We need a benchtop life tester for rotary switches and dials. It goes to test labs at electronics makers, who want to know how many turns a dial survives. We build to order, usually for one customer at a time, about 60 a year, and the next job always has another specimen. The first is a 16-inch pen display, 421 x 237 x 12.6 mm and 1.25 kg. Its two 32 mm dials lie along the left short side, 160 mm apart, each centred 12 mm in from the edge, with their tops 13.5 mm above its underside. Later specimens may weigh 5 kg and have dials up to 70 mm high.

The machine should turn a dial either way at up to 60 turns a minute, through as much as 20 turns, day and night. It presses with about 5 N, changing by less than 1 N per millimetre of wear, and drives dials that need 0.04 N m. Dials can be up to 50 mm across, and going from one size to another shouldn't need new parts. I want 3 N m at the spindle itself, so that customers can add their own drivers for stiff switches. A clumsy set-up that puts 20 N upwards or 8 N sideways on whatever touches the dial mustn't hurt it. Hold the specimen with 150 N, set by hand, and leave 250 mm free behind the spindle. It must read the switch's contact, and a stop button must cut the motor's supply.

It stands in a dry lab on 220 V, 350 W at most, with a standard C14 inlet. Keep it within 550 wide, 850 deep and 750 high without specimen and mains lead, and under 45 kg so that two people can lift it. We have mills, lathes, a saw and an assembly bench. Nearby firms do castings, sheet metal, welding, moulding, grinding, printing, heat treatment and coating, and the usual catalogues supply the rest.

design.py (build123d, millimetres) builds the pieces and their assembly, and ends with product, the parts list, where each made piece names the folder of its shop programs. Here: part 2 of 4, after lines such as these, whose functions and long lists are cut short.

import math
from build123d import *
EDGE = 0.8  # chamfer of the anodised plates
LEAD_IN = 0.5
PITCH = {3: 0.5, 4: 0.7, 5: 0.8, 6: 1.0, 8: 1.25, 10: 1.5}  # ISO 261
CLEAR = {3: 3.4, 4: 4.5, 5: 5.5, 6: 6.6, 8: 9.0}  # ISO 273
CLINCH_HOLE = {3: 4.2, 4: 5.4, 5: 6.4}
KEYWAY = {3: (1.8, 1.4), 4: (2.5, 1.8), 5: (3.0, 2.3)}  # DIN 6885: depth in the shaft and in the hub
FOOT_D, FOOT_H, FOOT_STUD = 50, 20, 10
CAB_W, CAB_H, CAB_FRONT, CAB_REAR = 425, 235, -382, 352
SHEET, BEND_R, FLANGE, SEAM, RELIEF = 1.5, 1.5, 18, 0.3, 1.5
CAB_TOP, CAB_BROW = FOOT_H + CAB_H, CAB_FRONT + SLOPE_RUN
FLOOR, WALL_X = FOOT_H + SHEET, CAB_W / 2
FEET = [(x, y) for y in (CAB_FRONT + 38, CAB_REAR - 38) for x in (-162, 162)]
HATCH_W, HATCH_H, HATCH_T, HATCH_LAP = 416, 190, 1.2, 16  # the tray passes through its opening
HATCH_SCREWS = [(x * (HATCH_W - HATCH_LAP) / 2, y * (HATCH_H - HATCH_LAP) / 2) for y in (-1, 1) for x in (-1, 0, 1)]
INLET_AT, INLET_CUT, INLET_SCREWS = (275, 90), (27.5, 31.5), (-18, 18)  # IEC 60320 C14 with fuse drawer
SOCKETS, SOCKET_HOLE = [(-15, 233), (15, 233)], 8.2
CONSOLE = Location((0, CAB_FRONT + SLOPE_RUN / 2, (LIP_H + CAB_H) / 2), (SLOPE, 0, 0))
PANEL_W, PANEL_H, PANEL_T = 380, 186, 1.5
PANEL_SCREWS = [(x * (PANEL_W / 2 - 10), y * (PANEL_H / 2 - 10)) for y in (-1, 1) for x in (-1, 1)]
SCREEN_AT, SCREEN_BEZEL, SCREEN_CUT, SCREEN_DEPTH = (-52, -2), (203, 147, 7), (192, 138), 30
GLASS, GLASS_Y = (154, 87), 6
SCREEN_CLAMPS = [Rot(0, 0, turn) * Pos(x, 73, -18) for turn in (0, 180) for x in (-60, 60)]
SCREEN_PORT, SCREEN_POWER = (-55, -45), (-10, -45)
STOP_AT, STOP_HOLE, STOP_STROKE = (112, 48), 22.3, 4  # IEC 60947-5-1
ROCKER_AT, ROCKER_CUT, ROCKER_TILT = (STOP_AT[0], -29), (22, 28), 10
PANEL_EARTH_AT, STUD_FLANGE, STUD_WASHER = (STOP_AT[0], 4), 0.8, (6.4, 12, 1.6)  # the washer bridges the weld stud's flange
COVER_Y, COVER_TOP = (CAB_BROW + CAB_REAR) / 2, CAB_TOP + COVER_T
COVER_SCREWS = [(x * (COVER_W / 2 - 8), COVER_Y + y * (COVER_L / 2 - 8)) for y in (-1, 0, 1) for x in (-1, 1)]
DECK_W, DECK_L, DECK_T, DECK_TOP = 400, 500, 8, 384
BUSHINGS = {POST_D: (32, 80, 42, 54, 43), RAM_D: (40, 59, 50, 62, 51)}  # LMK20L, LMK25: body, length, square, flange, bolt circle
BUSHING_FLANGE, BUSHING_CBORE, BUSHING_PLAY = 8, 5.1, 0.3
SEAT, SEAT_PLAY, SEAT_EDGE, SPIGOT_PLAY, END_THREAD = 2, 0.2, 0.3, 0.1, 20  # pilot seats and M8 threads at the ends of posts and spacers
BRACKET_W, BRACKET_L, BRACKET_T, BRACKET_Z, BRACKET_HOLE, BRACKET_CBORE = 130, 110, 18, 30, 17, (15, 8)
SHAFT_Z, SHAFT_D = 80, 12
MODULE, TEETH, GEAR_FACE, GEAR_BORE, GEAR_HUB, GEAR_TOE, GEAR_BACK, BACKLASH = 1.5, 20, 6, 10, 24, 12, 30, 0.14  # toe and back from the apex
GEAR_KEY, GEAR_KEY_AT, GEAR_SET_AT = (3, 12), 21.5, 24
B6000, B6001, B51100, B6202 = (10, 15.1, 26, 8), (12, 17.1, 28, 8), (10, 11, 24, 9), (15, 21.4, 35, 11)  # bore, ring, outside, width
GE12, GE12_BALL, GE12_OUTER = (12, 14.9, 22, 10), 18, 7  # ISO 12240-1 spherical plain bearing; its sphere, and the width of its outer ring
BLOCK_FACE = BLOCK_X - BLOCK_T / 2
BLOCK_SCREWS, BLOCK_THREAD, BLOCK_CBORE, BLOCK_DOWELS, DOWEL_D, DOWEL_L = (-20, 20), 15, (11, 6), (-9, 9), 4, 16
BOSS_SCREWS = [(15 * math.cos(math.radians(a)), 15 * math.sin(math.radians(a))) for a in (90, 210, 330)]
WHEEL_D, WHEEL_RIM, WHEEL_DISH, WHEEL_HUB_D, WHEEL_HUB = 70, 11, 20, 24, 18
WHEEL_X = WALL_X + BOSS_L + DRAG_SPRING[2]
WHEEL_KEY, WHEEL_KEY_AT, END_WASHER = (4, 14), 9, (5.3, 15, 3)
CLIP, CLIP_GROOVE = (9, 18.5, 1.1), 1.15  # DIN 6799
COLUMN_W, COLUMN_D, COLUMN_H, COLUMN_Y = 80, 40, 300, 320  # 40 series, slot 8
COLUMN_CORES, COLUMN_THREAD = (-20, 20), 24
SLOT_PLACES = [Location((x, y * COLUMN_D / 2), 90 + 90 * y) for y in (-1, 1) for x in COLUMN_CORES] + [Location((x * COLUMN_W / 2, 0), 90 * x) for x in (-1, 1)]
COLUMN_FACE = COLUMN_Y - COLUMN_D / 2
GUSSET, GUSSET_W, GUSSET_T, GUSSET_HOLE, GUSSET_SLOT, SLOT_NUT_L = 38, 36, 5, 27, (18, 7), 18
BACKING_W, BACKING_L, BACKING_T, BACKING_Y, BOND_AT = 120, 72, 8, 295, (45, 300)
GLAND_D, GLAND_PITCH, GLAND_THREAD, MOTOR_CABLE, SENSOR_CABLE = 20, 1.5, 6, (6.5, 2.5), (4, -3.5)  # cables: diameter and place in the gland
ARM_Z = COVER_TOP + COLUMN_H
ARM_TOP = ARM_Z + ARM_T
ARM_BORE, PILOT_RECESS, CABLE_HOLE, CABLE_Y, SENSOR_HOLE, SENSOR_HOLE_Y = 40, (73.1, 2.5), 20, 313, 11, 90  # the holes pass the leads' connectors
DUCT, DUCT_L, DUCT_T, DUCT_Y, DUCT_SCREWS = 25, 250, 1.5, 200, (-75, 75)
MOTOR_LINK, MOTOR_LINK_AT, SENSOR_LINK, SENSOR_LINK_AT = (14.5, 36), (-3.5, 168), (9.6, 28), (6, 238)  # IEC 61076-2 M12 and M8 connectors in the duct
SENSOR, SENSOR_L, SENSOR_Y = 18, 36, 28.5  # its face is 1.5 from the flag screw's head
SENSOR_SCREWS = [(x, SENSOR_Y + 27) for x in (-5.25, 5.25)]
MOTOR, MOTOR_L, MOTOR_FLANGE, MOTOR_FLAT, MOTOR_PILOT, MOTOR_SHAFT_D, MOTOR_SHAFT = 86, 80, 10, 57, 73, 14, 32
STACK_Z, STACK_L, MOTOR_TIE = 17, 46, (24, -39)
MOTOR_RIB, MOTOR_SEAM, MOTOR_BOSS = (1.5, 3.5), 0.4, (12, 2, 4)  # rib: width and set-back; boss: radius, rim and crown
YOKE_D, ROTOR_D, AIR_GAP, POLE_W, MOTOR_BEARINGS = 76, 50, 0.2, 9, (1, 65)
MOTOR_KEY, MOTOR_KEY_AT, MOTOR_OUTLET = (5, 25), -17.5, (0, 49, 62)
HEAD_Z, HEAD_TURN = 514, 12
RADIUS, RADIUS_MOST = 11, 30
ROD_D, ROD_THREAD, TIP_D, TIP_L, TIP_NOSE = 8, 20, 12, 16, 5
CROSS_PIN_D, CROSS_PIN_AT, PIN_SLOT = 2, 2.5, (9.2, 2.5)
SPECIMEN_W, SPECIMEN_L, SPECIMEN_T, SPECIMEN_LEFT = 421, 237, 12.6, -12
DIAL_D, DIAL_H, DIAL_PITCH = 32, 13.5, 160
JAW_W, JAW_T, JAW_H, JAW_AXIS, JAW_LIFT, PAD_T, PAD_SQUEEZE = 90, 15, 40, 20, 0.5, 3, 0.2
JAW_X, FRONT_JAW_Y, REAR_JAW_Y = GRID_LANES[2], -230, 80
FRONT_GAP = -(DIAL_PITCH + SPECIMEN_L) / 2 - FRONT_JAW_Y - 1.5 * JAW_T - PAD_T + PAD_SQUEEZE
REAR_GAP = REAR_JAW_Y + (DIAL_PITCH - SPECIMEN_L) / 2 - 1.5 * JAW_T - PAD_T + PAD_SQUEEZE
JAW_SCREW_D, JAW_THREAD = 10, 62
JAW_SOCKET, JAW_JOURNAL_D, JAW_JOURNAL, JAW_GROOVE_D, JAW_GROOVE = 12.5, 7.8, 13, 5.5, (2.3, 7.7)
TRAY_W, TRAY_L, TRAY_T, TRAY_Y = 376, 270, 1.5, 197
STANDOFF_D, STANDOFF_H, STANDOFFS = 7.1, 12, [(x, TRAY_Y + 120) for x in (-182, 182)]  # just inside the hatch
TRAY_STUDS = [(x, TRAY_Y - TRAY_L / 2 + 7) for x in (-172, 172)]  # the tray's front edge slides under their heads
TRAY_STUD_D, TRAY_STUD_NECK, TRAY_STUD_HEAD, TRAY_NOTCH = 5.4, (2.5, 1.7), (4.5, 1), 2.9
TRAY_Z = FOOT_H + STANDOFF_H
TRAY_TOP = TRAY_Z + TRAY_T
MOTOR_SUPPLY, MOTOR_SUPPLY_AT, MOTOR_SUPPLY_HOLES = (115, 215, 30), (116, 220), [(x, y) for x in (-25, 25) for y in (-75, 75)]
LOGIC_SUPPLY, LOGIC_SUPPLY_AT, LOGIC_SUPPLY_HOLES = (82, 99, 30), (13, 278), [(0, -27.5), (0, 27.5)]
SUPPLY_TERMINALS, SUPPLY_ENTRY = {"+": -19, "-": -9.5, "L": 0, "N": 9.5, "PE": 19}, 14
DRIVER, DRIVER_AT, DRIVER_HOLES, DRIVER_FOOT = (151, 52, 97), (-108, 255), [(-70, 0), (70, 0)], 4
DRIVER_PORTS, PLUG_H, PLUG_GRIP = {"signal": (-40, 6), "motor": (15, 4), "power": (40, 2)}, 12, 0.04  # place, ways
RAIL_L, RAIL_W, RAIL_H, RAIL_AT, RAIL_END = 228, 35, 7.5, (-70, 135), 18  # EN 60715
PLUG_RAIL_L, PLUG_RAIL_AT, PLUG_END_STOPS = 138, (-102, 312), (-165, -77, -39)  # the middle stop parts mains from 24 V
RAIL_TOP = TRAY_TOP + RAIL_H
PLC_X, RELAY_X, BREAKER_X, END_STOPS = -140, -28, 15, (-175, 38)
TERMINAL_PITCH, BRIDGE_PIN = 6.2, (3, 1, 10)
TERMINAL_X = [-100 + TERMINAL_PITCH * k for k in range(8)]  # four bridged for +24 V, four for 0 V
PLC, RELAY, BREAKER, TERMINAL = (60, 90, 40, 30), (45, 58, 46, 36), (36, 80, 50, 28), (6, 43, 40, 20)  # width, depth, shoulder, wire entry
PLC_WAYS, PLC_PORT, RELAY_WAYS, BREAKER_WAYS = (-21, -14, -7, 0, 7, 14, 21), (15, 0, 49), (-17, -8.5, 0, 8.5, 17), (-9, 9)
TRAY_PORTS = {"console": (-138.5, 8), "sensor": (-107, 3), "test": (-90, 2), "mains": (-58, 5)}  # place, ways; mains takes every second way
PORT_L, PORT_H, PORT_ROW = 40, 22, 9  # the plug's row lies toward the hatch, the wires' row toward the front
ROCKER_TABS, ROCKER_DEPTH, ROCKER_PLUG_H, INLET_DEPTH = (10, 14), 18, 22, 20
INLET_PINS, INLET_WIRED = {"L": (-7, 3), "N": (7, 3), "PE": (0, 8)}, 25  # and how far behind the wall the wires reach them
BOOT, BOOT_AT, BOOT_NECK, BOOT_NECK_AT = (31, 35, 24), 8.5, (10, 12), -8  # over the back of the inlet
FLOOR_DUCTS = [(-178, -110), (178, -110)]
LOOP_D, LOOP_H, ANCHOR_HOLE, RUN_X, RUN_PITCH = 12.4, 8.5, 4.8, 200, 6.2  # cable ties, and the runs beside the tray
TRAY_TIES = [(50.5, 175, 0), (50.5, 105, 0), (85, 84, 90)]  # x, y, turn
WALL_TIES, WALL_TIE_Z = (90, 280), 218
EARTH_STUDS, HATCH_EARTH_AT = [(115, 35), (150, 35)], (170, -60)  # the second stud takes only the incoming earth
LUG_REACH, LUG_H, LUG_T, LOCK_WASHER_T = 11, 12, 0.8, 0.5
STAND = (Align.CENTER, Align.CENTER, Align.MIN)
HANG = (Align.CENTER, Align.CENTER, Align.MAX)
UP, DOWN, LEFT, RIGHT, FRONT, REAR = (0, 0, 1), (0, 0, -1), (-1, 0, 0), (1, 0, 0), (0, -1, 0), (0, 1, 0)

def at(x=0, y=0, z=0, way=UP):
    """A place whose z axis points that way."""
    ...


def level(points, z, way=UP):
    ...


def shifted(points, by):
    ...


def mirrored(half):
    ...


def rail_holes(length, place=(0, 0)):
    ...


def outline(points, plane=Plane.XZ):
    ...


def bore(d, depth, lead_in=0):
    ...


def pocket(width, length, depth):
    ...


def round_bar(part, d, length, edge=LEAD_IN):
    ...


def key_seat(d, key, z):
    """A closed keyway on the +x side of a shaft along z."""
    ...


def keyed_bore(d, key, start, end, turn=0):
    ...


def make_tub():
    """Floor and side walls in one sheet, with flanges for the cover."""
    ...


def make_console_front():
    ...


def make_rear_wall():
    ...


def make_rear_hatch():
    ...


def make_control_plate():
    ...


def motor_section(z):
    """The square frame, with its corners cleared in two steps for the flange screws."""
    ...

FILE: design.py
def make_motor_stator():
    """Laminated: eight poles with six teeth each."""
    r = ROTOR_D / 2 + AIR_GAP
    with BuildPart() as part:
        extrude(motor_section(STACK_Z), STACK_L)
        chamfer([edge for face in part.faces().filter_by(Axis.Z) for edge in face.outer_wire().edges()], MOTOR_SEAM)
        with BuildSketch(Plane.XY.offset(STACK_Z)):
            Circle(YOKE_D / 2)
            Circle(r + 3, mode=Mode.SUBTRACT)
            with PolarLocations(0, 4, angular_range=180):
                Rectangle(MOTOR, POLE_W, mode=Mode.SUBTRACT)
            Circle(r)
            with PolarLocations(r, 8, 22.5):
                Rectangle(8, 2.6)
            with PolarLocations(0, 8), PolarLocations(r, 5, -14.4, 36):
                Rectangle(2.4, 1.7)
        extrude(amount=STACK_L, mode=Mode.SUBTRACT)
    return part.part


def make_motor_coil():
    with BuildPart() as part:
        with BuildSketch(Plane(at(ROTOR_D / 2 + 3.5, 0, STACK_Z + STACK_L / 2, RIGHT))):
            RectangleRounded(POLE_W + 12, STACK_L + 12, 6)
            Rectangle(POLE_W, STACK_L, mode=Mode.SUBTRACT)
        extrude(amount=7.5)
    return part.part


def make_motor_rear_cap():
    start, seat, yoke, floor = STACK_Z + STACK_L, B6202[2] / 2, YOKE_D / 2, MOTOR_BEARINGS[1] + B6202[3] + 0.5
    with BuildPart() as part:
        extrude(motor_section(start), MOTOR_L - start)
        with BuildSketch(Plane.XZ):
            with BuildLine():
                crown, rim = (0, MOTOR_L + MOTOR_BOSS[2]), (MOTOR_BOSS[0], MOTOR_L + MOTOR_BOSS[1])
                Polyline(crown, (0, MOTOR_L), (MOTOR_BOSS[0], MOTOR_L), rim)
                TangentArc(crown, rim, tangent=(1, 0))
            make_face()
        revolve(axis=Axis.Z)
        revolve(outline([(0, start), (yoke, start), (yoke, start + 9), (22, start + 9), (22, start + 1), (seat, start + 1), (seat, floor), (14, floor),
                         (14, floor + 1), (0, floor + 1)]), Axis.Z, mode=Mode.SUBTRACT)
        with Locations(MOTOR_OUTLET):
            Box(20, 12, 16, align=STAND)
    return part.part


def make_motor_rotor():
    """Shaft, axial magnet, and two cups of 50 teeth half a pitch apart."""
    middle = STACK_Z + STACK_L / 2
    with BuildPart() as part:
        Cylinder(MOTOR_SHAFT_D / 2, MOTOR_SHAFT, align=HANG)
        chamfer(part.edges().sort_by(Axis.Z)[0], LEAD_IN)
        Cylinder(B6202[0] / 2, MOTOR_BEARINGS[1] + B6202[3], align=STAND)
        with Locations(at(z=MOTOR_BEARINGS[1])):
            Cylinder(10, MOTOR_BEARINGS[1] - MOTOR_BEARINGS[0] - B6202[3], align=HANG)
        with Locations(at(z=middle)):
            Cylinder(ROTOR_D / 2 - 3, 2)
        for side in (-1, 1):
            with BuildSketch(Plane.XY.offset(middle + side)):
                Circle(ROTOR_D / 2)
                with PolarLocations(ROTOR_D / 2, 50, 1.8 * side):
                    Rectangle(2.4, 1.7, mode=Mode.SUBTRACT)
            extrude(amount=side * (STACK_L / 2 - 2))
        key_seat(MOTOR_SHAFT_D, MOTOR_KEY, MOTOR_KEY_AT)
    return part.part


def make_home_sensor():
    with BuildPart() as part:
        steps = [(0, 0), (SENSOR_L, 0), (SENSOR_L, -14), (20, -14), (20, -SENSOR), (0, -SENSOR)]
        extrude(outline(steps, Plane.YZ), SENSOR / 2, both=True)
        with Locations(*shifted(SENSOR_SCREWS, (0, -SENSOR_Y))):
            bore(CLEAR[3], SENSOR)
    return part.part


# ---- Bought: mechanical parts


def make_ring(inside, outside, width):
    with BuildPart() as part:
        with BuildSketch():
            Circle(outside / 2)
            Circle(inside / 2, mode=Mode.SUBTRACT)
        extrude(amount=width)
    return part.part


def make_inner_ring(size):
    return make_ring(size[0], size[1], size[3])


def make_outer_ring(size):
    return make_ring(size[1] + 0.1, size[2], size[3])


def make_thrust_race():
    """Housing washer and ball cage of the 51100."""
    with BuildPart() as part:
        add(make_ring(B51100[1], B51100[2], 2.5))
        with Locations(at(z=2.5)):
            add(make_ring(13, 21, 4))
    return part.part


def make_bushing(d):
    body, length, square, flange, circle = BUSHINGS[d]
    with BuildPart() as part:
        with BuildSketch():
            Circle(flange / 2)
            Rectangle(square, square, mode=Mode.INTERSECT)
        extrude(amount=BUSHING_FLANGE)
        chamfer(part.edges().group_by(Axis.Z)[-1], SEAT_EDGE)
        Cylinder(body / 2, length - BUSHING_FLANGE, align=HANG)
        chamfer(part.edges().sort_by(Axis.Z)[0], LEAD_IN)
        with Locations(at(z=BUSHING_FLANGE)):
            bore(d + 0.04, length)
            bore(body - 4, 3)
            with PolarLocations(circle / 2, 4, 45):
                bore(CLEAR[5], BUSHING_FLANGE)
                bore(9, BUSHING_CBORE)
    return part.part


def make_bushing_seal(d):
    return make_ring(d + 0.1, BUSHINGS[d][0] - 3.95, 2)


def tooth_gap(scale):
    """A gap of the mitre gear on its back cone, drawn toward the apex by scale."""
    cone = MODULE * TEETH / 2**0.5
    base = cone * math.cos(math.radians(20))

    def flank(r):
        involute = [math.tan(a) - a for a in (math.acos(min(base / r, 1)), math.radians(20))]
        angle = (math.pi * MODULE + BACKLASH) / (4 * cone) + involute[0] - involute[1]
        return (r * math.cos(angle) - cone) * scale, r * math.sin(angle) * scale

    root, *curve = [flank(cone + k * MODULE) for k in (-1.25, -0.8, 0, 1.2)]
    other = [(x, -y) for x, y in (root, *curve)]
    with BuildSketch(Plane(Vector(1, 0, 1) * (scale * MODULE * TEETH / 2), x_dir=(1, 0, -1), z_dir=(1, 0, 1))) as sketch:
        with BuildLine():
            ThreePointArc(*curve)
            ThreePointArc(*other[1:])
            Polyline(curve[0], root, other[0], other[1])
            Line(curve[-1], other[-1])
        make_face()
    return sketch.sketch


def make_mitre_gear():
    """The apex of its pitch cone is the origin, and the hub points up."""
    r, tip, hub = MODULE * TEETH / 2, MODULE / 2**0.5, GEAR_HUB / 2
    toe = 1 - GEAR_FACE / (r * 2**0.5)
    with BuildPart() as part:
        revolve(outline([(0, GEAR_TOE), (2 * r * toe - GEAR_TOE, GEAR_TOE), ((r + tip) * toe, (r - tip) * toe), (r + tip, r - tip), (hub, 2 * r - hub),
                         (hub, GEAR_BACK), (0, GEAR_BACK)]), Axis.Z)
        gap = loft([tooth_gap(toe - 0.1), tooth_gap(1.1)], mode=Mode.PRIVATE)
        with PolarLocations(0, TEETH):
            add(gap, mode=Mode.SUBTRACT)
        keyed_bore(GEAR_BORE, GEAR_KEY, 0, GEAR_BACK)
        with Locations(at(hub, 0, GEAR_SET_AT, RIGHT)):
            bore(4, hub)
    return part.part


def make_key(width, length):
    """Lies on its seat at x = 0, along z."""
    with BuildPart() as part:
        with BuildSketch(Plane((0, 0, 0), x_dir=UP, z_dir=RIGHT)):
            SlotOverall(length - 0.2, width)
        extrude(amount=width)
    return part.part


def make_handwheel():
    hub, ring = WHEEL_HUB_D / 2, (WHEEL_D - WHEEL_RIM) / 2
    with BuildPart() as part:
        revolve(outline([(0, 0), (hub, 0), (hub, 8), (15, 9), (18, 15), (ring, WHEEL_DISH - 2), (ring, WHEEL_DISH + 2), (15, 20), (hub, WHEEL_HUB), (0, WHEEL_HUB)]), Axis.Z)
        with PolarLocations(ring + 14, 3, 60):  # three spokes
            Cylinder(26, 2 * WHEEL_DISH, align=STAND, mode=Mode.SUBTRACT)
        with Locations(at(z=WHEEL_DISH)):
            Torus(ring, WHEEL_RIM / 2, rotation=(0, 0, 60))
        keyed_bore(SHAFT_D, WHEEL_KEY, 0, WHEEL_HUB)
    return part.part


def make_ball_ring():
    """Inner ring of the spherical plain bearing."""
    with BuildPart() as part:
        Sphere(GE12_BALL / 2)
        Cylinder(GE12_BALL, GE12[3], mode=Mode.INTERSECT)
        Hole(GE12[0] / 2)
    return part.part


def make_ball_seat():
    with BuildPart() as part:
        Cylinder(GE12[2] / 2, GE12_OUTER)
        Sphere(GE12_BALL / 2 + 0.03, mode=Mode.SUBTRACT)
    return part.part


def make_shaft_clip():  # DIN 6799
    with BuildPart() as part:
        add(make_ring(*CLIP))
        with Locations((CLIP[1] / 2, 0, CLIP[2])):
            pocket(CLIP[1], 0.85 * CLIP[0], CLIP[2])
    return part.part


def make_gusset():
    """Die-cast corner bracket; its legs lie along y and z."""
    with BuildPart() as part:
        extrude(outline([(0, 0), (GUSSET, 0), (GUSSET, GUSSET_T + 1), (GUSSET_T + 1, GUSSET), (0, GUSSET)], Plane.YZ), GUSSET_W / 2, both=True)
        with Locations((0, GUSSET_T + GUSSET / 2, GUSSET_T + GUSSET)):
            pocket(GUSSET_W - 6, GUSSET, GUSSET)
        middle = GUSSET_HOLE - (GUSSET_SLOT[0] - GUSSET_SLOT[1]) / 2
        with BuildSketch(Plane(at(0, middle, 0, DOWN)), Plane(at(0, 0, middle, FRONT))):
            SlotOverall(*GUSSET_SLOT, rotation=90)
        extrude(amount=-GUSSET_T, mode=Mode.SUBTRACT)
    return part.part


def make_slot_nut():
    with BuildPart() as part:
        extrude(outline(mirrored([(6, -6.5), (9.5, -3.5), (9.5, 0), (3.9, 0), (3.9, 2)])), SLOT_NUT_L / 2, both=True)
        with Locations(at(z=2)):
            bore(6, 9)
    return part.part


def make_duct():
    half, top = DUCT / 2, DUCT - 1
    with BuildPart() as part:
        wall = [(half, 0), (half, top - 4), (half + 0.5, top - 4), (half, top), (half - DUCT_T, top), (half - DUCT_T, DUCT_T)]
        extrude(outline(mirrored(wall)), DUCT_L / 2, both=True)
        with Locations(at(z=top)), GridLocations(0, 12.5, 1, 19):
            pocket(2 * DUCT, 4, 15)
        for d, y in (*((CLEAR[4], y) for y in DUCT_SCREWS), (CABLE_HOLE, CABLE_Y - DUCT_Y), (SENSOR_HOLE, SENSOR_HOLE_Y - DUCT_Y)):
            with Locations((0, y, DUCT_T)):
                bore(d, DUCT_T)
    return part.part


def make_duct_lid():
    half, top = DUCT / 2, DUCT - 1
    with BuildPart() as part:
        skirt = [(half + 0.6, top), (half + 0.6, top - 4), (half + 0.1, top - 4), (half + 0.6, top - 6), (half + 1.5, top - 6), (half + 1.5, DUCT)]
        extrude(outline(mirrored(skirt)), DUCT_L / 2, both=True)
    return part.part


def make_gland():
    """Its insert grips both cables that come down the column."""
    with BuildPart() as part:
        Cylinder(GLAND_D / 2, GLAND_THREAD, align=HANG)
        Cylinder(GLAND_D / 2, 22, align=STAND)
        for z, height in ((0, 3), (8, 11)):
            with BuildSketch(Plane.XY.offset(z)):
                RegularPolygon(11, 6, major_radius=False)
            extrude(amount=height)
        with Locations(at(z=-GLAND_THREAD, way=DOWN)):
            bore(14, 14, LEAD_IN)
        for d, y in (MOTOR_CABLE, SENSOR_CABLE):
            with Locations((0, -y)):
                Hole(d / 2)
    return part.part


def make_foot():
    with BuildPart() as part:
        Cylinder(FOOT_D / 2, FOOT_H, align=HANG)
        fillet(part.edges().sort_by(Axis.Z)[0], 2)
        Cylinder(4, FOOT_STUD, align=STAND)
    return part.part


def make_specimen():
    """The dial under test is at the origin."""
    with BuildPart() as part:
        with BuildSketch():
            with Locations((SPECIMEN_LEFT + SPECIMEN_W / 2, -DIAL_PITCH / 2)):
                RectangleRounded(SPECIMEN_W, SPECIMEN_L, 8)
        extrude(amount=SPECIMEN_T)
        chamfer(part.edges().filter_by(Plane.XY), EDGE)
        with BuildSketch(Plane(at(0, -DIAL_PITCH / 2, SPECIMEN_T))):
            with Locations((2, 0)):
                RectangleRounded(17, 104, 4)
                RectangleRounded(15, 102, 3, mode=Mode.SUBTRACT)
                with GridLocations(0, 17, 1, 5):
                    Rectangle(16, 0.6)
            with Locations((DIAL_D / 2 + 2, 0)):
                Rectangle(0.8, SPECIMEN_L)
        extrude(amount=-0.5, mode=Mode.SUBTRACT)
        with Locations((2, -DIAL_PITCH / 2, SPECIMEN_T)), GridLocations(0, 51, 1, 2):
            Cone(1.5, 0.8, 0.5, align=STAND)
        with Locations((0, 0, DIAL_H), (0, -DIAL_PITCH, DIAL_H)):
            Cylinder(DIAL_D / 2, DIAL_H - 3, align=HANG)
            bore(12, 0.4)
    return part.part


# ---- Bought: controls and electrics


def plug_socket(ways):
    """Header for a plug of 5 mm pitch, with its coding key."""
    pocket(5 * ways, 8, 7)
    with Locations((2.5, 4.5)):
        pocket(2, 1, 7)


def make_plug(ways):
    with BuildPart() as part:
        Box(5 * ways + 1, 12, PLUG_H, align=STAND)
        Box(5 * ways + PLUG_GRIP, 8 + PLUG_GRIP, 7, align=HANG)
        with Locations((2.5, 4.5)):
            Box(2, 1, 7, align=HANG)
        with Locations(at(0, -6, PLUG_H / 2, FRONT)), GridLocations(5, 0, ways, 1):
            bore(3.5, 2)
    return part.part


def d_shell(plane, over=0):
    return outline(mirrored([(7.5 + over, -4 - over), (8.5 + over, 4 + over)]), plane)


def make_screen_plug():
    with BuildPart() as part:
        extrude(outline(mirrored([(15.5, 0), (15.5, 14), (6, 3 * PLUG_H)])), 7.5, both=True)
        extrude(d_shell(Plane.XY, PLUG_GRIP / 2), 6, dir=DOWN)
    return part.part


def make_plc_plug(grip=PLUG_GRIP):
    with BuildPart() as part:
        Cone(6.5, 5, 2 * PLUG_H, align=STAND)
        Cylinder((9.5 + grip) / 2, 7, align=HANG)
        with Locations((0, 4.75)):
            Box(2, 1.5, 7, align=HANG)
    return part.part


def make_touchscreen():
    width, height, proud = SCREEN_BEZEL
    with BuildPart() as part:
        with BuildSketch():
            RectangleRounded(width, height, 4)
        extrude(amount=proud)
        chamfer(part.edges().group_by(Axis.Z)[-1], 1.2)
        with Locations((0, 2.5, proud)):
            pocket(width - 4, 115, 0.3)
        with Locations((0, GLASS_Y, proud)):
            pocket(*GLASS, 2)
        with Locations((87, 17, proud), (87, 5, proud)):
            pocket(4, 1.2, 0.8)
        Box(SCREEN_CUT[0] - 1, SCREEN_CUT[1] - 1, SCREEN_DEPTH, align=HANG)
        with Locations(*SCREEN_CLAMPS):
            Box(10, 18, 4, align=STAND, mode=Mode.SUBTRACT)
        extrude(d_shell(Plane(at(*SCREEN_PORT, -SCREEN_DEPTH, DOWN))), 6, dir=UP, mode=Mode.SUBTRACT)
        with Locations(at(*SCREEN_POWER, -SCREEN_DEPTH, DOWN)):
            plug_socket(2)
    return part.part


def make_screen_glass():
    with BuildPart() as part:
        Box(*GLASS, 1.2, align=STAND)
    return part.part


def make_screen_clamp():
    with BuildPart() as part:
        with Locations((0, -2)):
            Box(10, 14, 4, align=STAND)
        Hole(2)
    return part.part


def make_stop_body():
    with BuildPart() as part:
        Cylinder(14.5, 4, align=STAND)
        Cylinder(11, 22, align=HANG)
        with Locations(at(z=4)):
            bore(14, 18)
        with Locations(at(z=-19)):
            add(make_ring(21, 24, 2), mode=Mode.SUBTRACT)
    return part.part


def make_stop_mushroom():
    with BuildPart() as part:
        skirt = 4 + STOP_STROKE
        revolve(outline([(0, -10), (6.95, -10), (6.95, skirt), (14, skirt), (14, 12), (20, 12), (20, 19.5), (18.5, 21.5), (10, 23), (10, 22.5), (0, 22.5)]), Axis.Z)
    return part.part


def make_stop_contacts():
    """Two normally closed contacts on a clip."""
    with BuildPart() as part:
        Box(30, 40, 32, align=HANG)
        revolve(outline([(0, 0), (11, 0), (11, -1), (10.6, -3), (11, -3), (11, -6), (0, -6)]), Axis.Z, mode=Mode.SUBTRACT)
        with Locations(at(z=-32, way=DOWN)):
            pocket(1, 40, 20)
    return part.part


def make_rocker_body():
    width, height = ROCKER_CUT[0] - 0.2, ROCKER_CUT[1] - 0.2
    with BuildPart() as part:
        Box(25, 32, 2, align=STAND)
        chamfer(part.edges().group_by(Axis.Z)[-1], EDGE)
        Box(width, height, ROCKER_DEPTH, align=HANG)
        extrude(outline(mirrored([(height / 2, -8), (height / 2 + 0.6, -PANEL_T)]), Plane.YZ), 4, both=True)
        with Locations(at(z=2)):
            pocket(17.2, 24, 10)
        with Locations(at(z=-ROCKER_DEPTH)), GridLocations(*ROCKER_TABS, 2, 2):
            Box(6.3, 0.8, 9, align=HANG)
        Cylinder(1.55, 20, rotation=(0, 90, 0), mode=Mode.SUBTRACT)
    return part.part


def make_rocker():
    with BuildPart() as part:
        extrude(outline([(-10.5, -4), (10.5, -4), (10.5, 5), (0, 4), (-10.5, 5)], Plane.YZ), 8.5, both=True)
        Cylinder(1.5, 19.8, rotation=(0, 90, 0))
    return part.part


def make_rocker_plug():
    """One housing shrouds the four receptacles and grips both cables."""
    with BuildPart() as part:
        Box(*ROCKER_CUT, ROCKER_PLUG_H, align=STAND)
        with Locations(at(way=DOWN)), GridLocations(*ROCKER_TABS, 2, 2):
            pocket(6.3 - PLUG_GRIP, 0.8 - PLUG_GRIP, 10)
    return part.part


def make_inlet():
    with BuildPart() as part:
        extrude(outline(mirrored([(15, -17), (22.5, -4), (22.5, 4), (15, 17)]), Plane.XY), 3, dir=UP)
        Box(INLET_CUT[0] - 0.5, INLET_CUT[1] - 0.5, INLET_DEPTH, align=HANG)
        extrude(outline(mirrored([(12.2, -3), (12.2, 8), (7, 13.5)]), Plane.XY.offset(3)), 17, dir=DOWN, mode=Mode.SUBTRACT)
        with Locations((0, -10, 3)):
            pocket(22, 8, 0.6)
        with Locations(*level(INLET_PINS.values(), -28)):
            Box(2, 4, 28, align=STAND)
        with Locations(*[(x, 0, 3) for x in INLET_SCREWS]):
            bore(CLEAR[3], 3, 1.66)
    return part.part


def make_inlet_boot():
    """Covers the inlet's three receptacles; its neck grips the cable's sheath."""
    with BuildPart() as part:
        with Locations(at(z=-BOOT_AT)):
            Box(*BOOT, align=HANG)
            pocket(INLET_CUT[0] - 0.5 - PLUG_GRIP, INLET_CUT[1] - 0.5 - PLUG_GRIP, BOOT[2] - 2)
        with Locations(at(-BOOT[0] / 2 - BOOT_NECK[1], BOOT_NECK_AT, -INLET_WIRED, LEFT)):
            Cylinder(BOOT_NECK[0] / 2, BOOT_NECK[1], align=HANG)
            bore(MAINS_CABLE, 2 * BOOT_NECK[1])
        with Locations(at(-BOOT[0] / 2, INLET_PINS["PE"][1], -INLET_WIRED, LEFT)):
            bore(MAINS_WIRE, BOOT[0] / 2)
    return part.part


def make_lead_plug(d, length):
    with BuildPart() as part:
        round_bar(part, d, length, 1)
        Cylinder((0.6 * d + PLUG_GRIP) / 2, 8, align=HANG)
        with Locations((0, 0.3 * d)):
            Box(1.5, 1.5, 8, align=HANG)
    return part.part


def make_lead_socket(d, length):
    with BuildPart() as part:
        round_bar(part, d, length, 1)
        with Locations(at(way=DOWN)):
            bore(0.6 * d, 8, LEAD_IN)
        with Locations(at(0, 0.3 * d, 0, DOWN)):
            pocket(1.5, 1.5, 8)
    return part.part


def tie_loop():
    """The strap round a bundle that runs along y."""
    with BuildSketch(Plane(at(z=LOOP_H, way=FRONT))) as strap:
        Circle(LOOP_D / 2 + 1)
        Circle(LOOP_D / 2, mode=Mode.SUBTRACT)
    extrude(strap.sketch, 1.8, both=True)


def make_cable_tie():
    """Its barbed foot snaps into a hole in the sheet."""
    r = ANCHOR_HOLE / 2
    with BuildPart() as part:
        revolve(outline([(0, 2), (5, 2), (5, 0), (r - 0.1, 0), (r - 0.1, -SHEET), (r + 0.4, -SHEET), (r - 1, -6), (0, -6)]), Axis.Z)
        with Locations(at()):
            pocket(1.6, 2 * ANCHOR_HOLE, 6)
        tie_loop()
    return part.part


def make_tie_mount():
    with BuildPart() as part:
        Box(19, 19, 2, align=STAND)
        tie_loop()
    return part.part


def make_test_socket():
    with BuildPart() as part:
        Cylinder(6, 4, align=STAND)
        chamfer(part.edges().sort_by(Axis.Z)[-1], EDGE)
        Cylinder(4, 10, align=HANG)
        Box(3, 0.8, 16, align=HANG)
        with Locations(at(z=4)):
            bore(4, 13)
    return part.part


def make_earth_lug():
    with BuildPart() as part:
        with BuildSketch():
            Circle(4)
            Rectangle(LUG_REACH, 3, align=(Align.MIN, Align.CENTER))
            Circle(2.15, mode=Mode.SUBTRACT)
        extrude(amount=LUG_T)
        with Locations((LUG_REACH, 0)):
            Cylinder(2, LUG_H, align=STAND)
    return part.part


def make_toothed_washer():  # DIN 6797 A
    with BuildPart() as part:
        add(make_ring(4.3, 8, LOCK_WASHER_T))
        with Locations(at(z=LOCK_WASHER_T)), PolarLocations(4, 8):
            pocket(1.8, 1.2, LOCK_WASHER_T)
    return part.part


def make_supply(size, holes, thread):
    """An enclosed switching supply, with its terminals toward -y; screws may enter its floor by 3 at most."""
    width, length, height = size
    with BuildPart() as part:
        Box(*size, align=STAND)
        with Locations((0, 7 - length / 2, height)):
            pocket(width, 14, height - 6)
        with Locations((0, 7 - length / 2)):
            Box(50, 14, 20, align=STAND)
        with Locations(*[(x, 7 - length / 2, 20) for x in SUPPLY_TERMINALS.values()]):
            bore(6, 2)
        with Locations((0, 7, height)), GridLocations(8, 36, width // 10, length // 45):
            pocket(3, 26, 1)
        with Locations(*level(holes, 0, DOWN)):
            bore(thread, 6)
    return part.part


def make_driver():
    length, width, height = DRIVER
    with BuildPart() as part:
        Box(length, width, DRIVER_FOOT, align=STAND)
        Box(length - 24, width, height, align=STAND)
        with Locations((0, width / 2 - 7, height)), GridLocations(8, 0, 15, 1):
            pocket(5, 14, height - DRIVER_FOOT)
        with Locations(*level(DRIVER_HOLES, DRIVER_FOOT)):
            bore(CLEAR[4], DRIVER_FOOT)
        for x, ways in DRIVER_PORTS.values():
            with Locations((x, 0, height)):
                plug_socket(ways)
    return part.part


def make_rail(length):
    with BuildPart() as part:
        hat = [(13.5, 0), (13.5, RAIL_H - 1), (RAIL_W / 2, RAIL_H - 1), (RAIL_W / 2, RAIL_H), (12.5, RAIL_H), (12.5, 1)]
        extrude(outline(mirrored(hat), Plane.YZ), length / 2, both=True)
        with Locations(*level(rail_holes(length), 1)):
            bore(CLEAR[4], 1)
    return part.part


def rail_case(size, ways=()):
    """A case whose foot clips on the rail, with a row of terminal screws on each shoulder."""
    width, depth, shoulder = size[:3]
    half = RAIL_W / 2
    foot = [(half, 0), (half, -1), (half - 0.6, -1), (half, -4), (half + 1.5, -4), (half + 1.5, 0), (depth / 2, 0), (depth / 2, shoulder)]
    extrude(outline(mirrored(foot), Plane.YZ), width / 2, both=True)
    for x in ways:
        with Locations((x, depth / 2 - 6, shoulder), (x, 6 - depth / 2, shoulder)):
            bore(4.5, 4)


def make_plc():
    with BuildPart() as part:
        rail_case(PLC, PLC_WAYS)
        Box(PLC[0], 60, PLC_PORT[2], align=STAND)
        with Locations(PLC_PORT):
            add(make_plc_plug(grip=0), mode=Mode.SUBTRACT)
    return part.part


def make_relay():
    """A mini contactor. From the left: coil, mirror contact, and three main poles."""
    with BuildPart() as part:
        rail_case(RELAY, RELAY_WAYS)
        Box(RELAY[0], 32, 57, align=STAND)
    return part.part


def make_rail_socket(ways):
    with BuildPart() as part:
        rail_case((5 * ways + 3, PORT_L, PORT_H))
        with Locations((0, PORT_ROW, PORT_H)):
            plug_socket(ways)
        with Locations((0, -PORT_ROW, PORT_H)), GridLocations(5, 0, ways, 1):
            bore(3.5, 2)
    return part.part


def make_breaker():
    with BuildPart() as part:
        rail_case(BREAKER, BREAKER_WAYS)
        Box(BREAKER[0], 45, 66, align=STAND)
        with Locations((0, 6)):
            Box(32, 6, 76, align=STAND)
    return part.part


def make_terminal():
    with BuildPart() as part:
        rail_case(TERMINAL, (0,))
        with Locations(at(z=TERMINAL[2])):
            pocket(*BRIDGE_PIN)
    return part.part


def make_terminal_bridge():
    with BuildPart() as part:
        Box(4 * TERMINAL_PITCH - 1, 3, 5, align=STAND)
        with GridLocations(TERMINAL_PITCH, 0, 4, 1):
            Box(BRIDGE_PIN[0] + PLUG_GRIP, BRIDGE_PIN[1] + PLUG_GRIP, BRIDGE_PIN[2], align=HANG)
    return part.part


def make_end_stop():
    with BuildPart() as part:
        rail_case((9, 44, 28))
    return part.part


# ---- Bought: fasteners


def shank(d, length):
    end = min(0.12 * d, 0.6)
    return [(0, -length), (d / 2 - end, -length), (d / 2, end - length)]


def hex_socket(across, top, depth):
    with BuildSketch(Plane.XY.offset(top)) as socket:
        RegularPolygon(across / 2, 6, major_radius=False)
    extrude(socket.sketch, -depth, mode=Mode.SUBTRACT)


def make_cap_screw(d, length):  # ISO 4762
    head, key = {3: (5.5, 2.5), 4: (7, 3), 5: (8.5, 4), 6: (10, 5), 8: (13, 6)}[d]
    with BuildPart() as part:
        revolve(outline([*shank(d, length), (d / 2, 0), (head / 2, 0), (head / 2, 0.9 * d), (head / 2 - 0.1 * d, d), (0, d)]), Axis.Z)
        hex_socket(key, d, 0.55 * d)
    return part.part


def make_countersunk_screw(d, length):  # ISO 10642
    with BuildPart() as part:
        revolve(outline([*shank(d, length), (d / 2, -0.62 * d), (1.12 * d, 0), (0, 0)]), Axis.Z)
        hex_socket({3: 2, 8: 5}[d], 0, 0.44 * d)
    return part.part


def make_pan_screw(d, length):  # ISO 7045
    head, height = {3: (5.6, 2.4), 4: (8, 3.1), 5: (9.5, 3.7)}[d]
    with BuildPart() as part:
        with BuildSketch(Plane.XZ):
            with BuildLine():
                Polyline((0.3 * head, height), (0, height), *shank(d, length), (d / 2, 0), (head / 2, 0), (head / 2, 0.45 * height))
                RadiusArc((0.3 * head, height), (head / 2, 0.45 * height), height)
            make_face()
        revolve(axis=Axis.Z)
        with Locations(at(z=height)):
            pocket(0.5 * head, 0.2 * d, 0.6 * height)
            pocket(0.2 * d, 0.5 * head, 0.6 * height)
    return part.part


def make_button_screw(d, length):  # ISO 7380
    head, height = 1.9 * d, 0.55 * d
    with BuildPart() as part:
        with BuildSketch(Plane.XZ):
            with BuildLine():
                Polyline((0.4 * d, height), (0, height), *shank(d, length), (d / 2, 0), (head / 2, 0), (head / 2, 0.15 * height))
                RadiusArc((0.4 * d, height), (head / 2, 0.15 * height), d)
            make_face()
        revolve(axis=Axis.Z)
        hex_socket(0.625 * d, height, 0.6 * height)
    return part.part


def make_set_screw(d, length):  # ISO 4026
    with BuildPart() as part:
        revolve(outline([*shank(d, length), (d / 2, 0), (0, 0)]), Axis.Z)
        hex_socket(d / 2, 0, 0.6 * d)
    return part.part


def make_nut(d, across, height):  # ISO 4032, ISO 4035
    with BuildPart() as part:
        with BuildSketch():
            RegularPolygon(across / 2, 6, major_radius=False)
        extrude(amount=height)
        r, corner, edge = across / 2, 0.58 * across, 0.06 * across
        revolve(outline([(d / 2, 0), (r, 0), (corner, edge), (corner, height - edge), (r, height), (d / 2, height)]), Axis.Z, mode=Mode.INTERSECT)
    return part.part


def make_clinch_nut(d):
    body, height = {3: (6.3, 1.5), 4: (7.9, 2), 5: (8.7, 2)}[d]
    with BuildPart() as part:
        Cylinder(body / 2, height, align=STAND)
        Cylinder(CLINCH_HOLE[d] / 2, 0.9, align=HANG)
        Hole(d / 2)
    return part.part


def make_dowel():  # ISO 2338
    with BuildPart() as part:
        round_bar(part, DOWEL_D, DOWEL_L, 0.4)
    return part.part


def make_cross_pin():  # ISO 8752
    with BuildPart() as part:
        round_bar(part, CROSS_PIN_D, ROD_D, 0.2)
        Hole(0.3 * CROSS_PIN_D)
    return part.part


def make_tray_stud():
    with BuildPart() as part:
        Cylinder(TRAY_STUD_D / 2, STANDOFF_H, align=STAND)
        for z, (d, height) in ((STANDOFF_H, TRAY_STUD_NECK), (STANDOFF_H + TRAY_STUD_NECK[1], TRAY_STUD_HEAD)):
            with Locations(at(z=z)):
                Cylinder(d / 2, height, align=STAND)
    return part.part


def make_earth_stud():
    with BuildPart() as part:
        Cylinder(2, 12, align=STAND)
        chamfer(part.edges().sort_by(Axis.Z)[-1], LEAD_IN)
    return part.part


def make_weld_stud():  # ISO 13918 PT
    with BuildPart() as part:
        add(make_earth_stud())
        Cylinder(2.75, STUD_FLANGE, align=STAND)
    return part.part


# ---- Wiring

PANEL = Pos(0, 0, FOOT_H) * CONSOLE * Pos(0, 0, PANEL_T)
HATCH = at(0, CAB_REAR, FOOT_H + CAB_H / 2, REAR)
EARTH_LUGS = [Pos(*EARTH_STUDS[0], FLOOR + LUG_T * k) * Rot(0, 0, 45 + 90 * k) for k in range(4)]
EARTH_LUGS += [Pos(*EARTH_STUDS[1], FLOOR), PANEL * at(*PANEL_EARTH_AT, -PANEL_T - STUD_WASHER[2], DOWN),
               HATCH * at(*HATCH_EARTH_AT, 0, DOWN), at(*BOND_AT, CAB_TOP - BACKING_T, DOWN)]
MAINS_WIRE, CONTROL_WIRE, CORE_WIRE = 2.4, 1.8, 1.2  # 1, 0.5 and 0.25 mm2, all insulated for 300 V or more
MAINS_CABLE = 6  # sheathed H05VV-F, 2 x 0.75 mm2


def cable(d, colour, *corners):
    """A cable through the corners, bent to 3.3 diameters; None keeps the coordinate of the corner before."""
    points = []
    for corner in corners:
        points.append(Vector(*(tuple(points[-1])[k] if v is None else v for k, v in enumerate(corner))))
    ways = [(b - a).normalized() for a, b in zip(points, points[1:])]
    through = [(points[0], ways[0])]
    for point, a, b in zip(points[1:], ways, ways[1:]):
        reach = 3.3 * d * math.tan(math.radians(a.get_angle(b) / 2))
        through += [(point - a * reach, a), (point + b * reach, b)]
    through.append((points[-1], ways[-1]))
    return {"d": d, "finish": f"{colour} plastic", "through": [["frame", list(p), list(w)] for p, w in through]}


def across(lane, end):
    """Along y to the lane, across in it, and along y into the terminal."""
    return (None, lane, None), (end[0], None, end[2]), end


def down_into(lane, end):
    """Along y to the lane, across above the terminal, down, and along y into it."""
    return (None, lane, None), (end[0], None, None), (None, None, end[2]), end


def rail_terminals(x, size, ways, side):
    return [(x + way, RAIL_AT[1] + side * size[1] / 2, RAIL_TOP + size[3]) for way in ways]


def supply_terminals(place, size):
    return {name: (place[0] + x, place[1] - size[1] / 2, TRAY_TOP + SUPPLY_ENTRY) for name, x in SUPPLY_TERMINALS.items()}


def behind_panel(place, dx, dy, depth):
    return tuple((PANEL * Pos(place[0] + dx, place[1] + dy, -depth)).position)


def service_loop(place, dx, dy, depth, straight, z, lanes, far):
    """From behind the control plate down to the floor, and along it in a bight that lets the plate come out by 150 or more."""
    return behind_panel(place, dx, dy, depth), behind_panel(place, dx, dy, depth + straight), (None, lanes[0], z), (far, None, None), (None, lanes[1], None)


def floor_run(side, dx):
    """Through the left (-1) or right (1) duct, and on through the ties beside the tray."""
    x, y = FLOOR_DUCTS[side > 0]
    early = side * dx / 3  # the outer cable of a pair turns first
    return (x + dx, None, None), (None, y + DUCT_L / 2 + 10 - early, None), (side * RUN_X + dx, TRAY_Y - TRAY_L / 2 - 8 - early, None)


def tray_port(name, way, plug=False):
    """Where a way of a socket on the tray takes its wire, or its plug the cabinet's cable."""
    x, ways = TRAY_PORTS[name]
    return x + 5 * (way - (ways - 1) / 2), PLUG_RAIL_AT[1] + (PORT_ROW if plug else -PORT_ROW), RAIL_TOP + PORT_H + PLUG_H * plug


def into_plug(name, way, z, early=0):
    """Up or down behind the tray's last units, across above them, and down into the plug."""
    end = tray_port(name, way, True)
    return (None, end[1] - early, None), (None, None, z), (*end[:2], None), end


def link_place(size, place):
    return *place, ARM_TOP + DUCT_T + size[0] / 2

def harness():
    _, mains, control, core = None, MAINS_WIRE, CONTROL_WIRE, CORE_WIRE
    plc_out, plc_in = (rail_terminals(PLC_X, PLC, PLC_WAYS, side) for side in (-1, 1))
    strip_front, strip_rear = (rail_terminals(0, TERMINAL, TERMINAL_X, side) for side in (-1, 1))
    relay_front, relay_rear = (rail_terminals(RELAY_X, RELAY, RELAY_WAYS, side) for side in (-1, 1))
    breaker_out, breaker_in = (rail_terminals(BREAKER_X, BREAKER, BREAKER_WAYS, side) for side in (-1, 1))
    v48, v24 = supply_terminals(MOTOR_SUPPLY_AT, MOTOR_SUPPLY), supply_terminals(LOGIC_SUPPLY_AT, LOGIC_SUPPLY)
    socket = [(WALL_X - 16, y, z) for y, z in SOCKETS]
    inlet = {name: (WALL_X - INLET_WIRED, INLET_AT[0] + y, INLET_AT[1] + z) for name, (y, z) in INLET_PINS.items()}
    sheath_end = (WALL_X - INLET_WIRED, INLET_AT[0] - INLET_CUT[0] / 2 + 1, INLET_AT[1] + BOOT_NECK_AT)
    earth = [tuple((lug * Pos(LUG_REACH, 0, LUG_H)).position) for lug in EARTH_LUGS]
    signal_end, stop_end = (-135, 72, 125), behind_panel(STOP_AT, 0, 0, 80)  # where the jackets end
    port = (PLC_X + PLC_PORT[0], RAIL_AT[1], RAIL_TOP + PLC_PORT[2] + 2 * PLUG_H)
    low, pair, wall = FLOOR + LOOP_H, RUN_PITCH / 2, WALL_X - SHEET - LOOP_H
    tied_x, tied_y, tied_z = TRAY_TIES[0][0], TRAY_TIES[2][1], TRAY_TOP + LOOP_H
    (mx, my, mz), (sx, sy, sz) = link_place(MOTOR_LINK, MOTOR_LINK_AT), link_place(SENSOR_LINK, SENSOR_LINK_AT)

    def driver(name, dx=0):
        return (DRIVER_AT[0] + DRIVER_PORTS[name][0] + dx, DRIVER_AT[1], _), (_, _, TRAY_TOP + DRIVER[2] + PLUG_H)

    def past_driver(name, way, z):
        return tray_port(name, way), (_, _, z), (-184, 286, _)

    def ribbon(k):
        return tied_x, _, tied_z + 2.6 * (k - 1.5)

    cabinet = [
        cable(MAINS_CABLE, "black", *service_loop(ROCKER_AT, -5, 0, ROCKER_DEPTH + ROCKER_PLUG_H, 24, low, (-330, -276), 14), *floor_run(1, -pair),
              (_, 222, _), (sheath_end[0], _, sheath_end[2]), sheath_end),  # inlet to rocker
        *[cable(mains, colour, sheath_end, (*inlet[name][:2], inlet[name][2] - 2)) for name, colour in (("L", "brown"), ("N", "blue"))],
        cable(MAINS_CABLE, "black", *service_loop(ROCKER_AT, 5, 0, ROCKER_DEPTH + ROCKER_PLUG_H, 24, low, (-323, -283), 21), *floor_run(1, pair), *into_plug("mains", 3, 112)),  # rocker to tray
        cable(mains, "green", earth[4], (_, _, 56), (RUN_X, 52, _), (_, 74, low + 4.8), (_, 210, _), (inlet["PE"][0], _, inlet["PE"][2]), (_, inlet["PE"][1] - 1, _)),  # from the inlet
        cable(mains, "green", earth[0], (_, _, 64), (RUN_X + 2.6, _, _), (_, 76, low + 4.2), *into_plug("mains", 0, 122, 16)),  # tray
        cable(mains, "green", earth[1], (_, _, 82), (wall, 60, _), (_, _, WALL_TIE_Z - 3), (_, 296, _), (_, _, 150), (_, 270, 130), (160, _, _), (earth[6][0], 300, 100), (_, _, earth[6][2]), earth[6]),  # hatch, with slack
        cable(mains, "green", earth[2], (_, _, 90), (wall, 50, _), (_, _, WALL_TIE_Z + 3), (_, earth[7][1], _), (earth[7][0], _, _), earth[7]),  # column
        cable(mains, "green", *service_loop(PANEL_EARTH_AT, LUG_REACH, 0, PANEL_T + STUD_WASHER[2] + LUG_H, 60, low + 4.8, (-312, -280), 40), (FLOOR_DUCTS[1][0], _, _),
              (_, earth[3][1], _), (_, _, 62), (earth[3][0], _, _), earth[3]),  # control plate
        cable(4, "black", *service_loop(SCREEN_AT, *SCREEN_POWER, SCREEN_DEPTH + PLUG_H, 16, low + 4.1, (-330, -271), 2), *floor_run(-1, 0), *into_plug("console", 2.5, 120, 16)),
        cable(5, "grey", *service_loop(SCREEN_AT, *SCREEN_PORT, SCREEN_DEPTH + 3 * PLUG_H, 20, low, (-312, -276), -8), *floor_run(-1, -pair), *into_plug("console", 5.5, 130)),
        cable(5, "grey", stop_end, behind_panel(STOP_AT, 0, 0, 98), (_, -266, low), *floor_run(-1, pair), *into_plug("console", 0.5, 110)),
        *[cable(core, colour, stop_end, behind_panel(STOP_AT, 0, 0, 75), behind_panel(STOP_AT, x, y, 55), behind_panel(STOP_AT, x, y, 48))
          for colour, x, y in (("red", -8, -12), ("orange", -8, 12), ("black", 8, 12), ("white", 8, -12))],
        *[cable(control, colour, socket[k], (182, _, _), (_, _, WALL_TIE_Z), (wall + 3 - 6 * k, 70, _), *into_plug("test", 1 - k, 185 + 5 * k)) for k, colour in enumerate(("red", "black"))],
    ]
    arm = [
        cable(MOTOR_CABLE[0], "black", (*MOTOR_OUTLET[:2], ARM_TOP + MOTOR_OUTLET[2]), (_, _, ARM_TOP + 50), (mx, _, mz), (_, my - MOTOR_LINK[1], _)),
        cable(MOTOR_CABLE[0], "black", (mx, my + MOTOR_LINK[1], mz), (_, 268, _), (0, CABLE_Y + MOTOR_CABLE[1], ARM_TOP + 22), (_, _, 195), *driver("motor")),
        cable(SENSOR_CABLE[0], "grey", (0, SENSOR_Y + SENSOR_L, ARM_Z - 10), (2, SENSOR_HOLE_Y, _), (_, _, ARM_TOP + 16), (sx, 120, _), (_, 180, sz), (_, sy - SENSOR_LINK[1], _)),
        cable(SENSOR_CABLE[0], "grey", (sx, sy + SENSOR_LINK[1], sz), (_, 280, _), (0, CABLE_Y + SENSOR_CABLE[1], ARM_TOP + 10), (_, _, 208), (*tray_port("sensor", 1, True)[:2], _), tray_port("sensor", 1, True)),
    ]
    tray = [
        cable(mains, "brown", tray_port("mains", 2), (_, _, 92), (breaker_in[0][0], _, _), (_, 186, _), (_, _, breaker_in[0][2]), breaker_in[0]),
        cable(mains, "blue", tray_port("mains", 4), (_, _, 87), (breaker_in[1][0], _, _), (_, 186, _), (_, _, breaker_in[1][2]), breaker_in[1]),
        cable(mains, "brown", breaker_out[0], *across(82, relay_front[4])),
        cable(mains, "blue", breaker_out[1], *across(70, relay_front[3])),
        cable(mains, "brown", breaker_out[0], (_, 78, _), ribbon(2), *across(214, v24["L"])),
        cable(mains, "blue", breaker_out[1], (_, 85, _), ribbon(3), *across(219, v24["N"])),
        cable(mains, "brown", relay_rear[4], (_, 196, _), ribbon(1), (_, tied_y - 1.5, _), (v48["L"][0], _, _), (_, 104, v48["L"][2]), v48["L"]),
        cable(mains, "blue", relay_rear[3], (_, 201, _), ribbon(0), (_, tied_y - 1.5, _), (v48["N"][0], _, _), (_, 104, v48["N"][2]), v48["N"]),
        cable(mains, "green", tray_port("mains", 0), (_, _, 97), (v24["PE"][0], _, _), (_, 220, _), (_, _, v24["PE"][2]), v24["PE"]),
        cable(mains, "green", tray_port("mains", 0), (_, _, 102), (v48["PE"][0], _, _), (_, 100, _), (_, _, v48["PE"][2]), v48["PE"]),
        cable(mains, "red", v48["+"], (_, 103, _), (_, _, 100), *down_into(86, relay_front[2])),
        cable(mains, "red", relay_rear[2], (_, 174, _), (_, _, 160), *driver("power", -2.5)),
        cable(mains, "black", v48["-"], (_, 103, _), (_, _, 160), (-20, _, _), (_, 174, _), *driver("power", 2.5)),
        cable(control, "red", v24["+"], *across(216, strip_rear[3])),
        cable(control, "black", v24["-"], *across(210, strip_rear[7])),
        cable(control, "red", strip_rear[0], *across(187, plc_in[6])),
        cable(control, "black", strip_rear[4], (_, 168, _), (_, _, 76), *across(192, plc_in[5])),
        cable(control, "black", strip_front[5], (_, 100, _), (_, _, 95), *down_into(198, plc_in[3])),  # input common
        cable(control, "black", strip_front[6], (_, 100, _), (_, _, 92), *down_into(82, plc_out[5])),  # output commons
        cable(control, "orange", relay_front[0], *across(76, plc_out[6])),  # coil to Y2
        cable(control, "black", strip_front[7], *across(96, relay_front[1])),  # 0 V to the mirror contact
        cable(control, "violet", relay_rear[1], (_, 180, _), (_, _, 90), *down_into(204, plc_in[2])),  # on to X3
        cable(control, "violet", relay_rear[1], (_, 174, _), (_, _, 154), *driver("signal", 12.5)),  # and to the driver's ENA-
        cable(4, "grey", signal_end, (_, _, 170), *driver("signal", -2.5)),
        *[cable(core, colour, signal_end, (_, _, 115), (end[0], _, 90), (_, _, end[2]), end) for colour, end in (("white", plc_out[2]), ("yellow", plc_out[3]), ("red", strip_front[0]))],
        cable(5, "grey", tray_port("console", 5.5), (_, _, 162), (*port[:2], _), port),
        cable(control, "white", *past_driver("console", 0, 85), *down_into(188, plc_in[0])),  # second stop contact to X1
        cable(control, "orange", *past_driver("console", 1, 95), *down_into(210, relay_rear[0])),  # first stop contact to the coil
        cable(control, "red", *past_driver("console", 2, 99), *down_into(106, strip_front[1])),
        cable(control, "black", *past_driver("console", 3, 102), *down_into(106, strip_front[4])),
        cable(control, "white", *past_driver("sensor", 0, 105), *down_into(188, plc_in[1])),  # X0
        cable(control, "red", *past_driver("sensor", 1, 108), *down_into(176, strip_rear[2])),
        cable(control, "black", *past_driver("sensor", 2, 111), *down_into(176, strip_rear[5])),
        cable(control, "black", *past_driver("test", 0, 114), *down_into(176, strip_rear[6])),
        cable(control, "white", *past_driver("test", 1, 117), *down_into(188, plc_in[4])),  # X2
    ]
    return cabinet + arm + tray


def copies(name, first, last=None):
    """copies("Pin", 3) is Pin-1 to Pin-3; copies("Pin", 2, 3) is Pin-2 and Pin-3."""
    return [f"{name}-{k}" for k in (range(first, last + 1) if last else range(1, first + 1))]


def put(names, way, travel=40, **more):
    return {"put": [names] if isinstance(names, str) else names, "from": list(way), "travel": travel, **more}


def group(name, first, *steps):
    return {"group": name, "steps": [{"put": [first]}, *steps]}


def made(name, material, finish, **more):
    return {name: {"folder": name.lower().replace(" ", "_"), "material": material, "finish": finish, **more}}


def unit(name, finish, grams, **more):
    return {"bought": name, "finish": finish, "grams": grams, **more}


def thread(male, d, start, end, pitch=None):
    return {"male": male, "d": d, "pitch": pitch or PITCH[d], "from": list(start), "to": list(end)}


if __name__ == "__main__":
    cabinet, motor, head = Pos(0, 0, FOOT_H), Pos(0, 0, ARM_TOP), Pos(0, 0, HEAD_Z) * Rot(0, 0, HEAD_TURN)
    rotor, finger = motor * Rot(0, 0, HEAD_TURN + 90), Rot(0, 0, HEAD_TURN) * Pos(RADIUS, 0)
    wall = at(WALL_X, way=RIGHT)
    boss, inlet = wall * Pos(0, SHAFT_Z), wall * Pos(*INLET_AT)
    screen, stop, rocker = (PANEL * Pos(*place) for place in (SCREEN_AT, STOP_AT, ROCKER_AT))
    upright, cross = at(z=SHAFT_Z, way=DOWN), at(z=SHAFT_Z, way=RIGHT) * Rot(0, 0, 180 / TEETH)
    block = at(BLOCK_FACE, 0, SHAFT_Z, LEFT)
    gussets = [Location((x, COLUMN_FACE, z), turn) for z, turn in ((COVER_TOP, (0, 0, 180)), (ARM_Z, (180, 0, 0))) for x in COLUMN_CORES]
    strips = [Pos(0, COLUMN_Y, COVER_TOP + COLUMN_H / 2) * place for place in SLOT_PLACES]
    ducts = [*level(FLOOR_DUCTS, FLOOR), Pos(0, DUCT_Y, ARM_TOP)]
    jaws = [Pos(JAW_X, FRONT_JAW_Y, DECK_TOP), Pos(JAW_X, REAR_JAW_Y, DECK_TOP) * Rot(0, 0, 180)]
    plates = [jaw * Pos(0, JAW_T + gap) for jaw, gap in zip(jaws, (FRONT_GAP, REAR_GAP))]
    jaw_screws = [plate * at(0, JAW_SOCKET - JAW_T / 2, JAW_AXIS, FRONT) * Rot(0, 0, 180) for plate in plates]
    knobs = [screw * Pos(0, 0, JAW_JOURNAL + JAW_THREAD) for screw in jaw_screws]
    gear_seat, wheel_seat, motor_seat = (d / 2 - KEYWAY[key[0]][0] for d, key in ((GEAR_BORE, GEAR_KEY), (SHAFT_D, WHEEL_KEY), (MOTOR_SHAFT_D, MOTOR_KEY)))
    ports = {name: Pos(DRIVER_AT[0] + x, DRIVER_AT[1], TRAY_TOP + DRIVER[2]) for name, (x, _) in DRIVER_PORTS.items()}
    tray_ports = {name: Pos(x, PLUG_RAIL_AT[1], RAIL_TOP) for name, (x, _) in TRAY_PORTS.items()}
    plugged, links = Pos(0, PORT_ROW, PORT_H), [link_place(MOTOR_LINK, MOTOR_LINK_AT), link_place(SENSOR_LINK, SENSOR_LINK_AT)]
    driver_holes, rail_screws, behind = shifted(DRIVER_HOLES, DRIVER_AT), rail_holes(RAIL_L, RAIL_AT) + rail_holes(PLUG_RAIL_L, PLUG_RAIL_AT), -PANEL_T - SHEET
    shaft_ends = [at(z=BRACKET_Z, way=DOWN), cross * Pos(0, 0, WHEEL_X + WHEEL_HUB)]
    supply_holes = level(shifted(MOTOR_SUPPLY_HOLES, MOTOR_SUPPLY_AT), TRAY_Z, DOWN)

    def each(piece, places):
        return [place * piece for place in places]

    def gusset_faces(lift):
        """Where screws bear on the corner brackets: four toward the column, two toward the cover, two toward the arm."""
        return [g * at(0, GUSSET_T + lift, GUSSET_HOLE, REAR) for g in gussets] + [g * at(0, GUSSET_HOLE, GUSSET_T + lift) for g in gussets]

    assembly = Compound(children=[
        cabinet * make_tub(),  # Tub-1
        cabinet * make_console_front(),  # Console front-1
        cabinet * make_rear_wall(),  # Rear wall-1
        *each(make_clinch_nut(5), level(COVER_SCREWS, CAB_TOP - SHEET, DOWN)),  # Clinch nut M5
        *each(make_clinch_nut(5), [PANEL * p for p in level(PANEL_SCREWS, behind, DOWN)]),  # Clinch nut M5
        *each(make_clinch_nut(4), [HATCH * p for p in level(HATCH_SCREWS, -SHEET, DOWN)]),  # Clinch nut M4
        *each(make_clinch_nut(4), [d * at(0, y, -SHEET, DOWN) for d in ducts[:2] for y in DUCT_SCREWS]),  # Clinch nut M4
        *each(make_clinch_nut(4), level(driver_holes + rail_screws, TRAY_Z, DOWN)),  # Clinch nut M4
        *each(make_clinch_nut(3), [boss * p for p in level(BOSS_SCREWS, -SHEET, DOWN)]),  # Clinch nut M3
        *each(make_ring(4, STANDOFF_D, STANDOFF_H), level(STANDOFFS, FOOT_H)),  # Standoff
        *each(make_tray_stud(), level(TRAY_STUDS, FOOT_H)),  # Tray stud
        *each(make_foot(), level(FEET, FOOT_H)),  # Foot
        *each(make_nut(8, 13, 6.8), level(FEET, FLOOR)),  # Foot nut
        HATCH * make_rear_hatch(),  # Rear hatch-1
        *each(make_pan_screw(4, 6), [HATCH * p for p in level(HATCH_SCREWS, HATCH_T)]),  # Hatch screw
        PANEL * Pos(0, 0, -PANEL_T) * make_control_plate(),  # Control plate-1
        *each(make_pan_screw(5, 6), [PANEL * p for p in level(PANEL_SCREWS, 0)]),  # Panel screw
        screen * make_touchscreen(),  # Touchscreen-1
        screen * Pos(0, GLASS_Y, SCREEN_BEZEL[2] - 2) * make_screen_glass(),  # Screen glass-1
        *each(make_screen_clamp(), [screen * p for p in SCREEN_CLAMPS]),  # Screen clamp
        *each(make_pan_screw(4, 20), [screen * at(p.position.X, p.position.Y, -PANEL_T - 20, DOWN) for p in SCREEN_CLAMPS]),  # Screen screw
        screen * at(*SCREEN_PORT, -SCREEN_DEPTH, DOWN) * make_screen_plug(),  # Screen plug-1
        stop * make_stop_body(),  # Stop button body-1
        stop * make_stop_mushroom(),  # Stop button-1
        stop * at(z=-PANEL_T, way=DOWN) * make_ring(22, 29, 6),  # Stop ring nut-1
        stop * Pos(0, 0, -16) * make_stop_contacts(),  # Stop contact block-1
        rocker * make_rocker_body(),  # Power switch-1
        rocker * Rot(-ROCKER_TILT, 0, 0) * make_rocker(),  # Power rocker-1
        rocker * at(z=-ROCKER_DEPTH, way=DOWN) * make_rocker_plug(),  # Rocker plug-1
        inlet * make_inlet(),  # Mains inlet-1
        inlet * make_inlet_boot(),  # Inlet boot-1
        *each(make_countersunk_screw(3, 8), [inlet * Pos(x, 0, 3) for x in INLET_SCREWS]),  # Inlet screw
        *each(make_nut(3, 5.5, 2.4), [inlet * at(x, 0, -SHEET, DOWN) for x in INLET_SCREWS]),  # Inlet nut
        wall * Pos(*SOCKETS[0]) * make_test_socket(),  # Red socket-1
        wall * Pos(*SOCKETS[1]) * make_test_socket(),  # Black socket-1
        *each(make_nut(8, 13, 4), [wall * p for p in level(SOCKETS, -SHEET, DOWN)]),  # Socket nut
        *each(make_earth_stud(), [*level(EARTH_STUDS, FOOT_H), HATCH * at(*HATCH_EARTH_AT, HATCH_T, DOWN)]),  # Earth stud
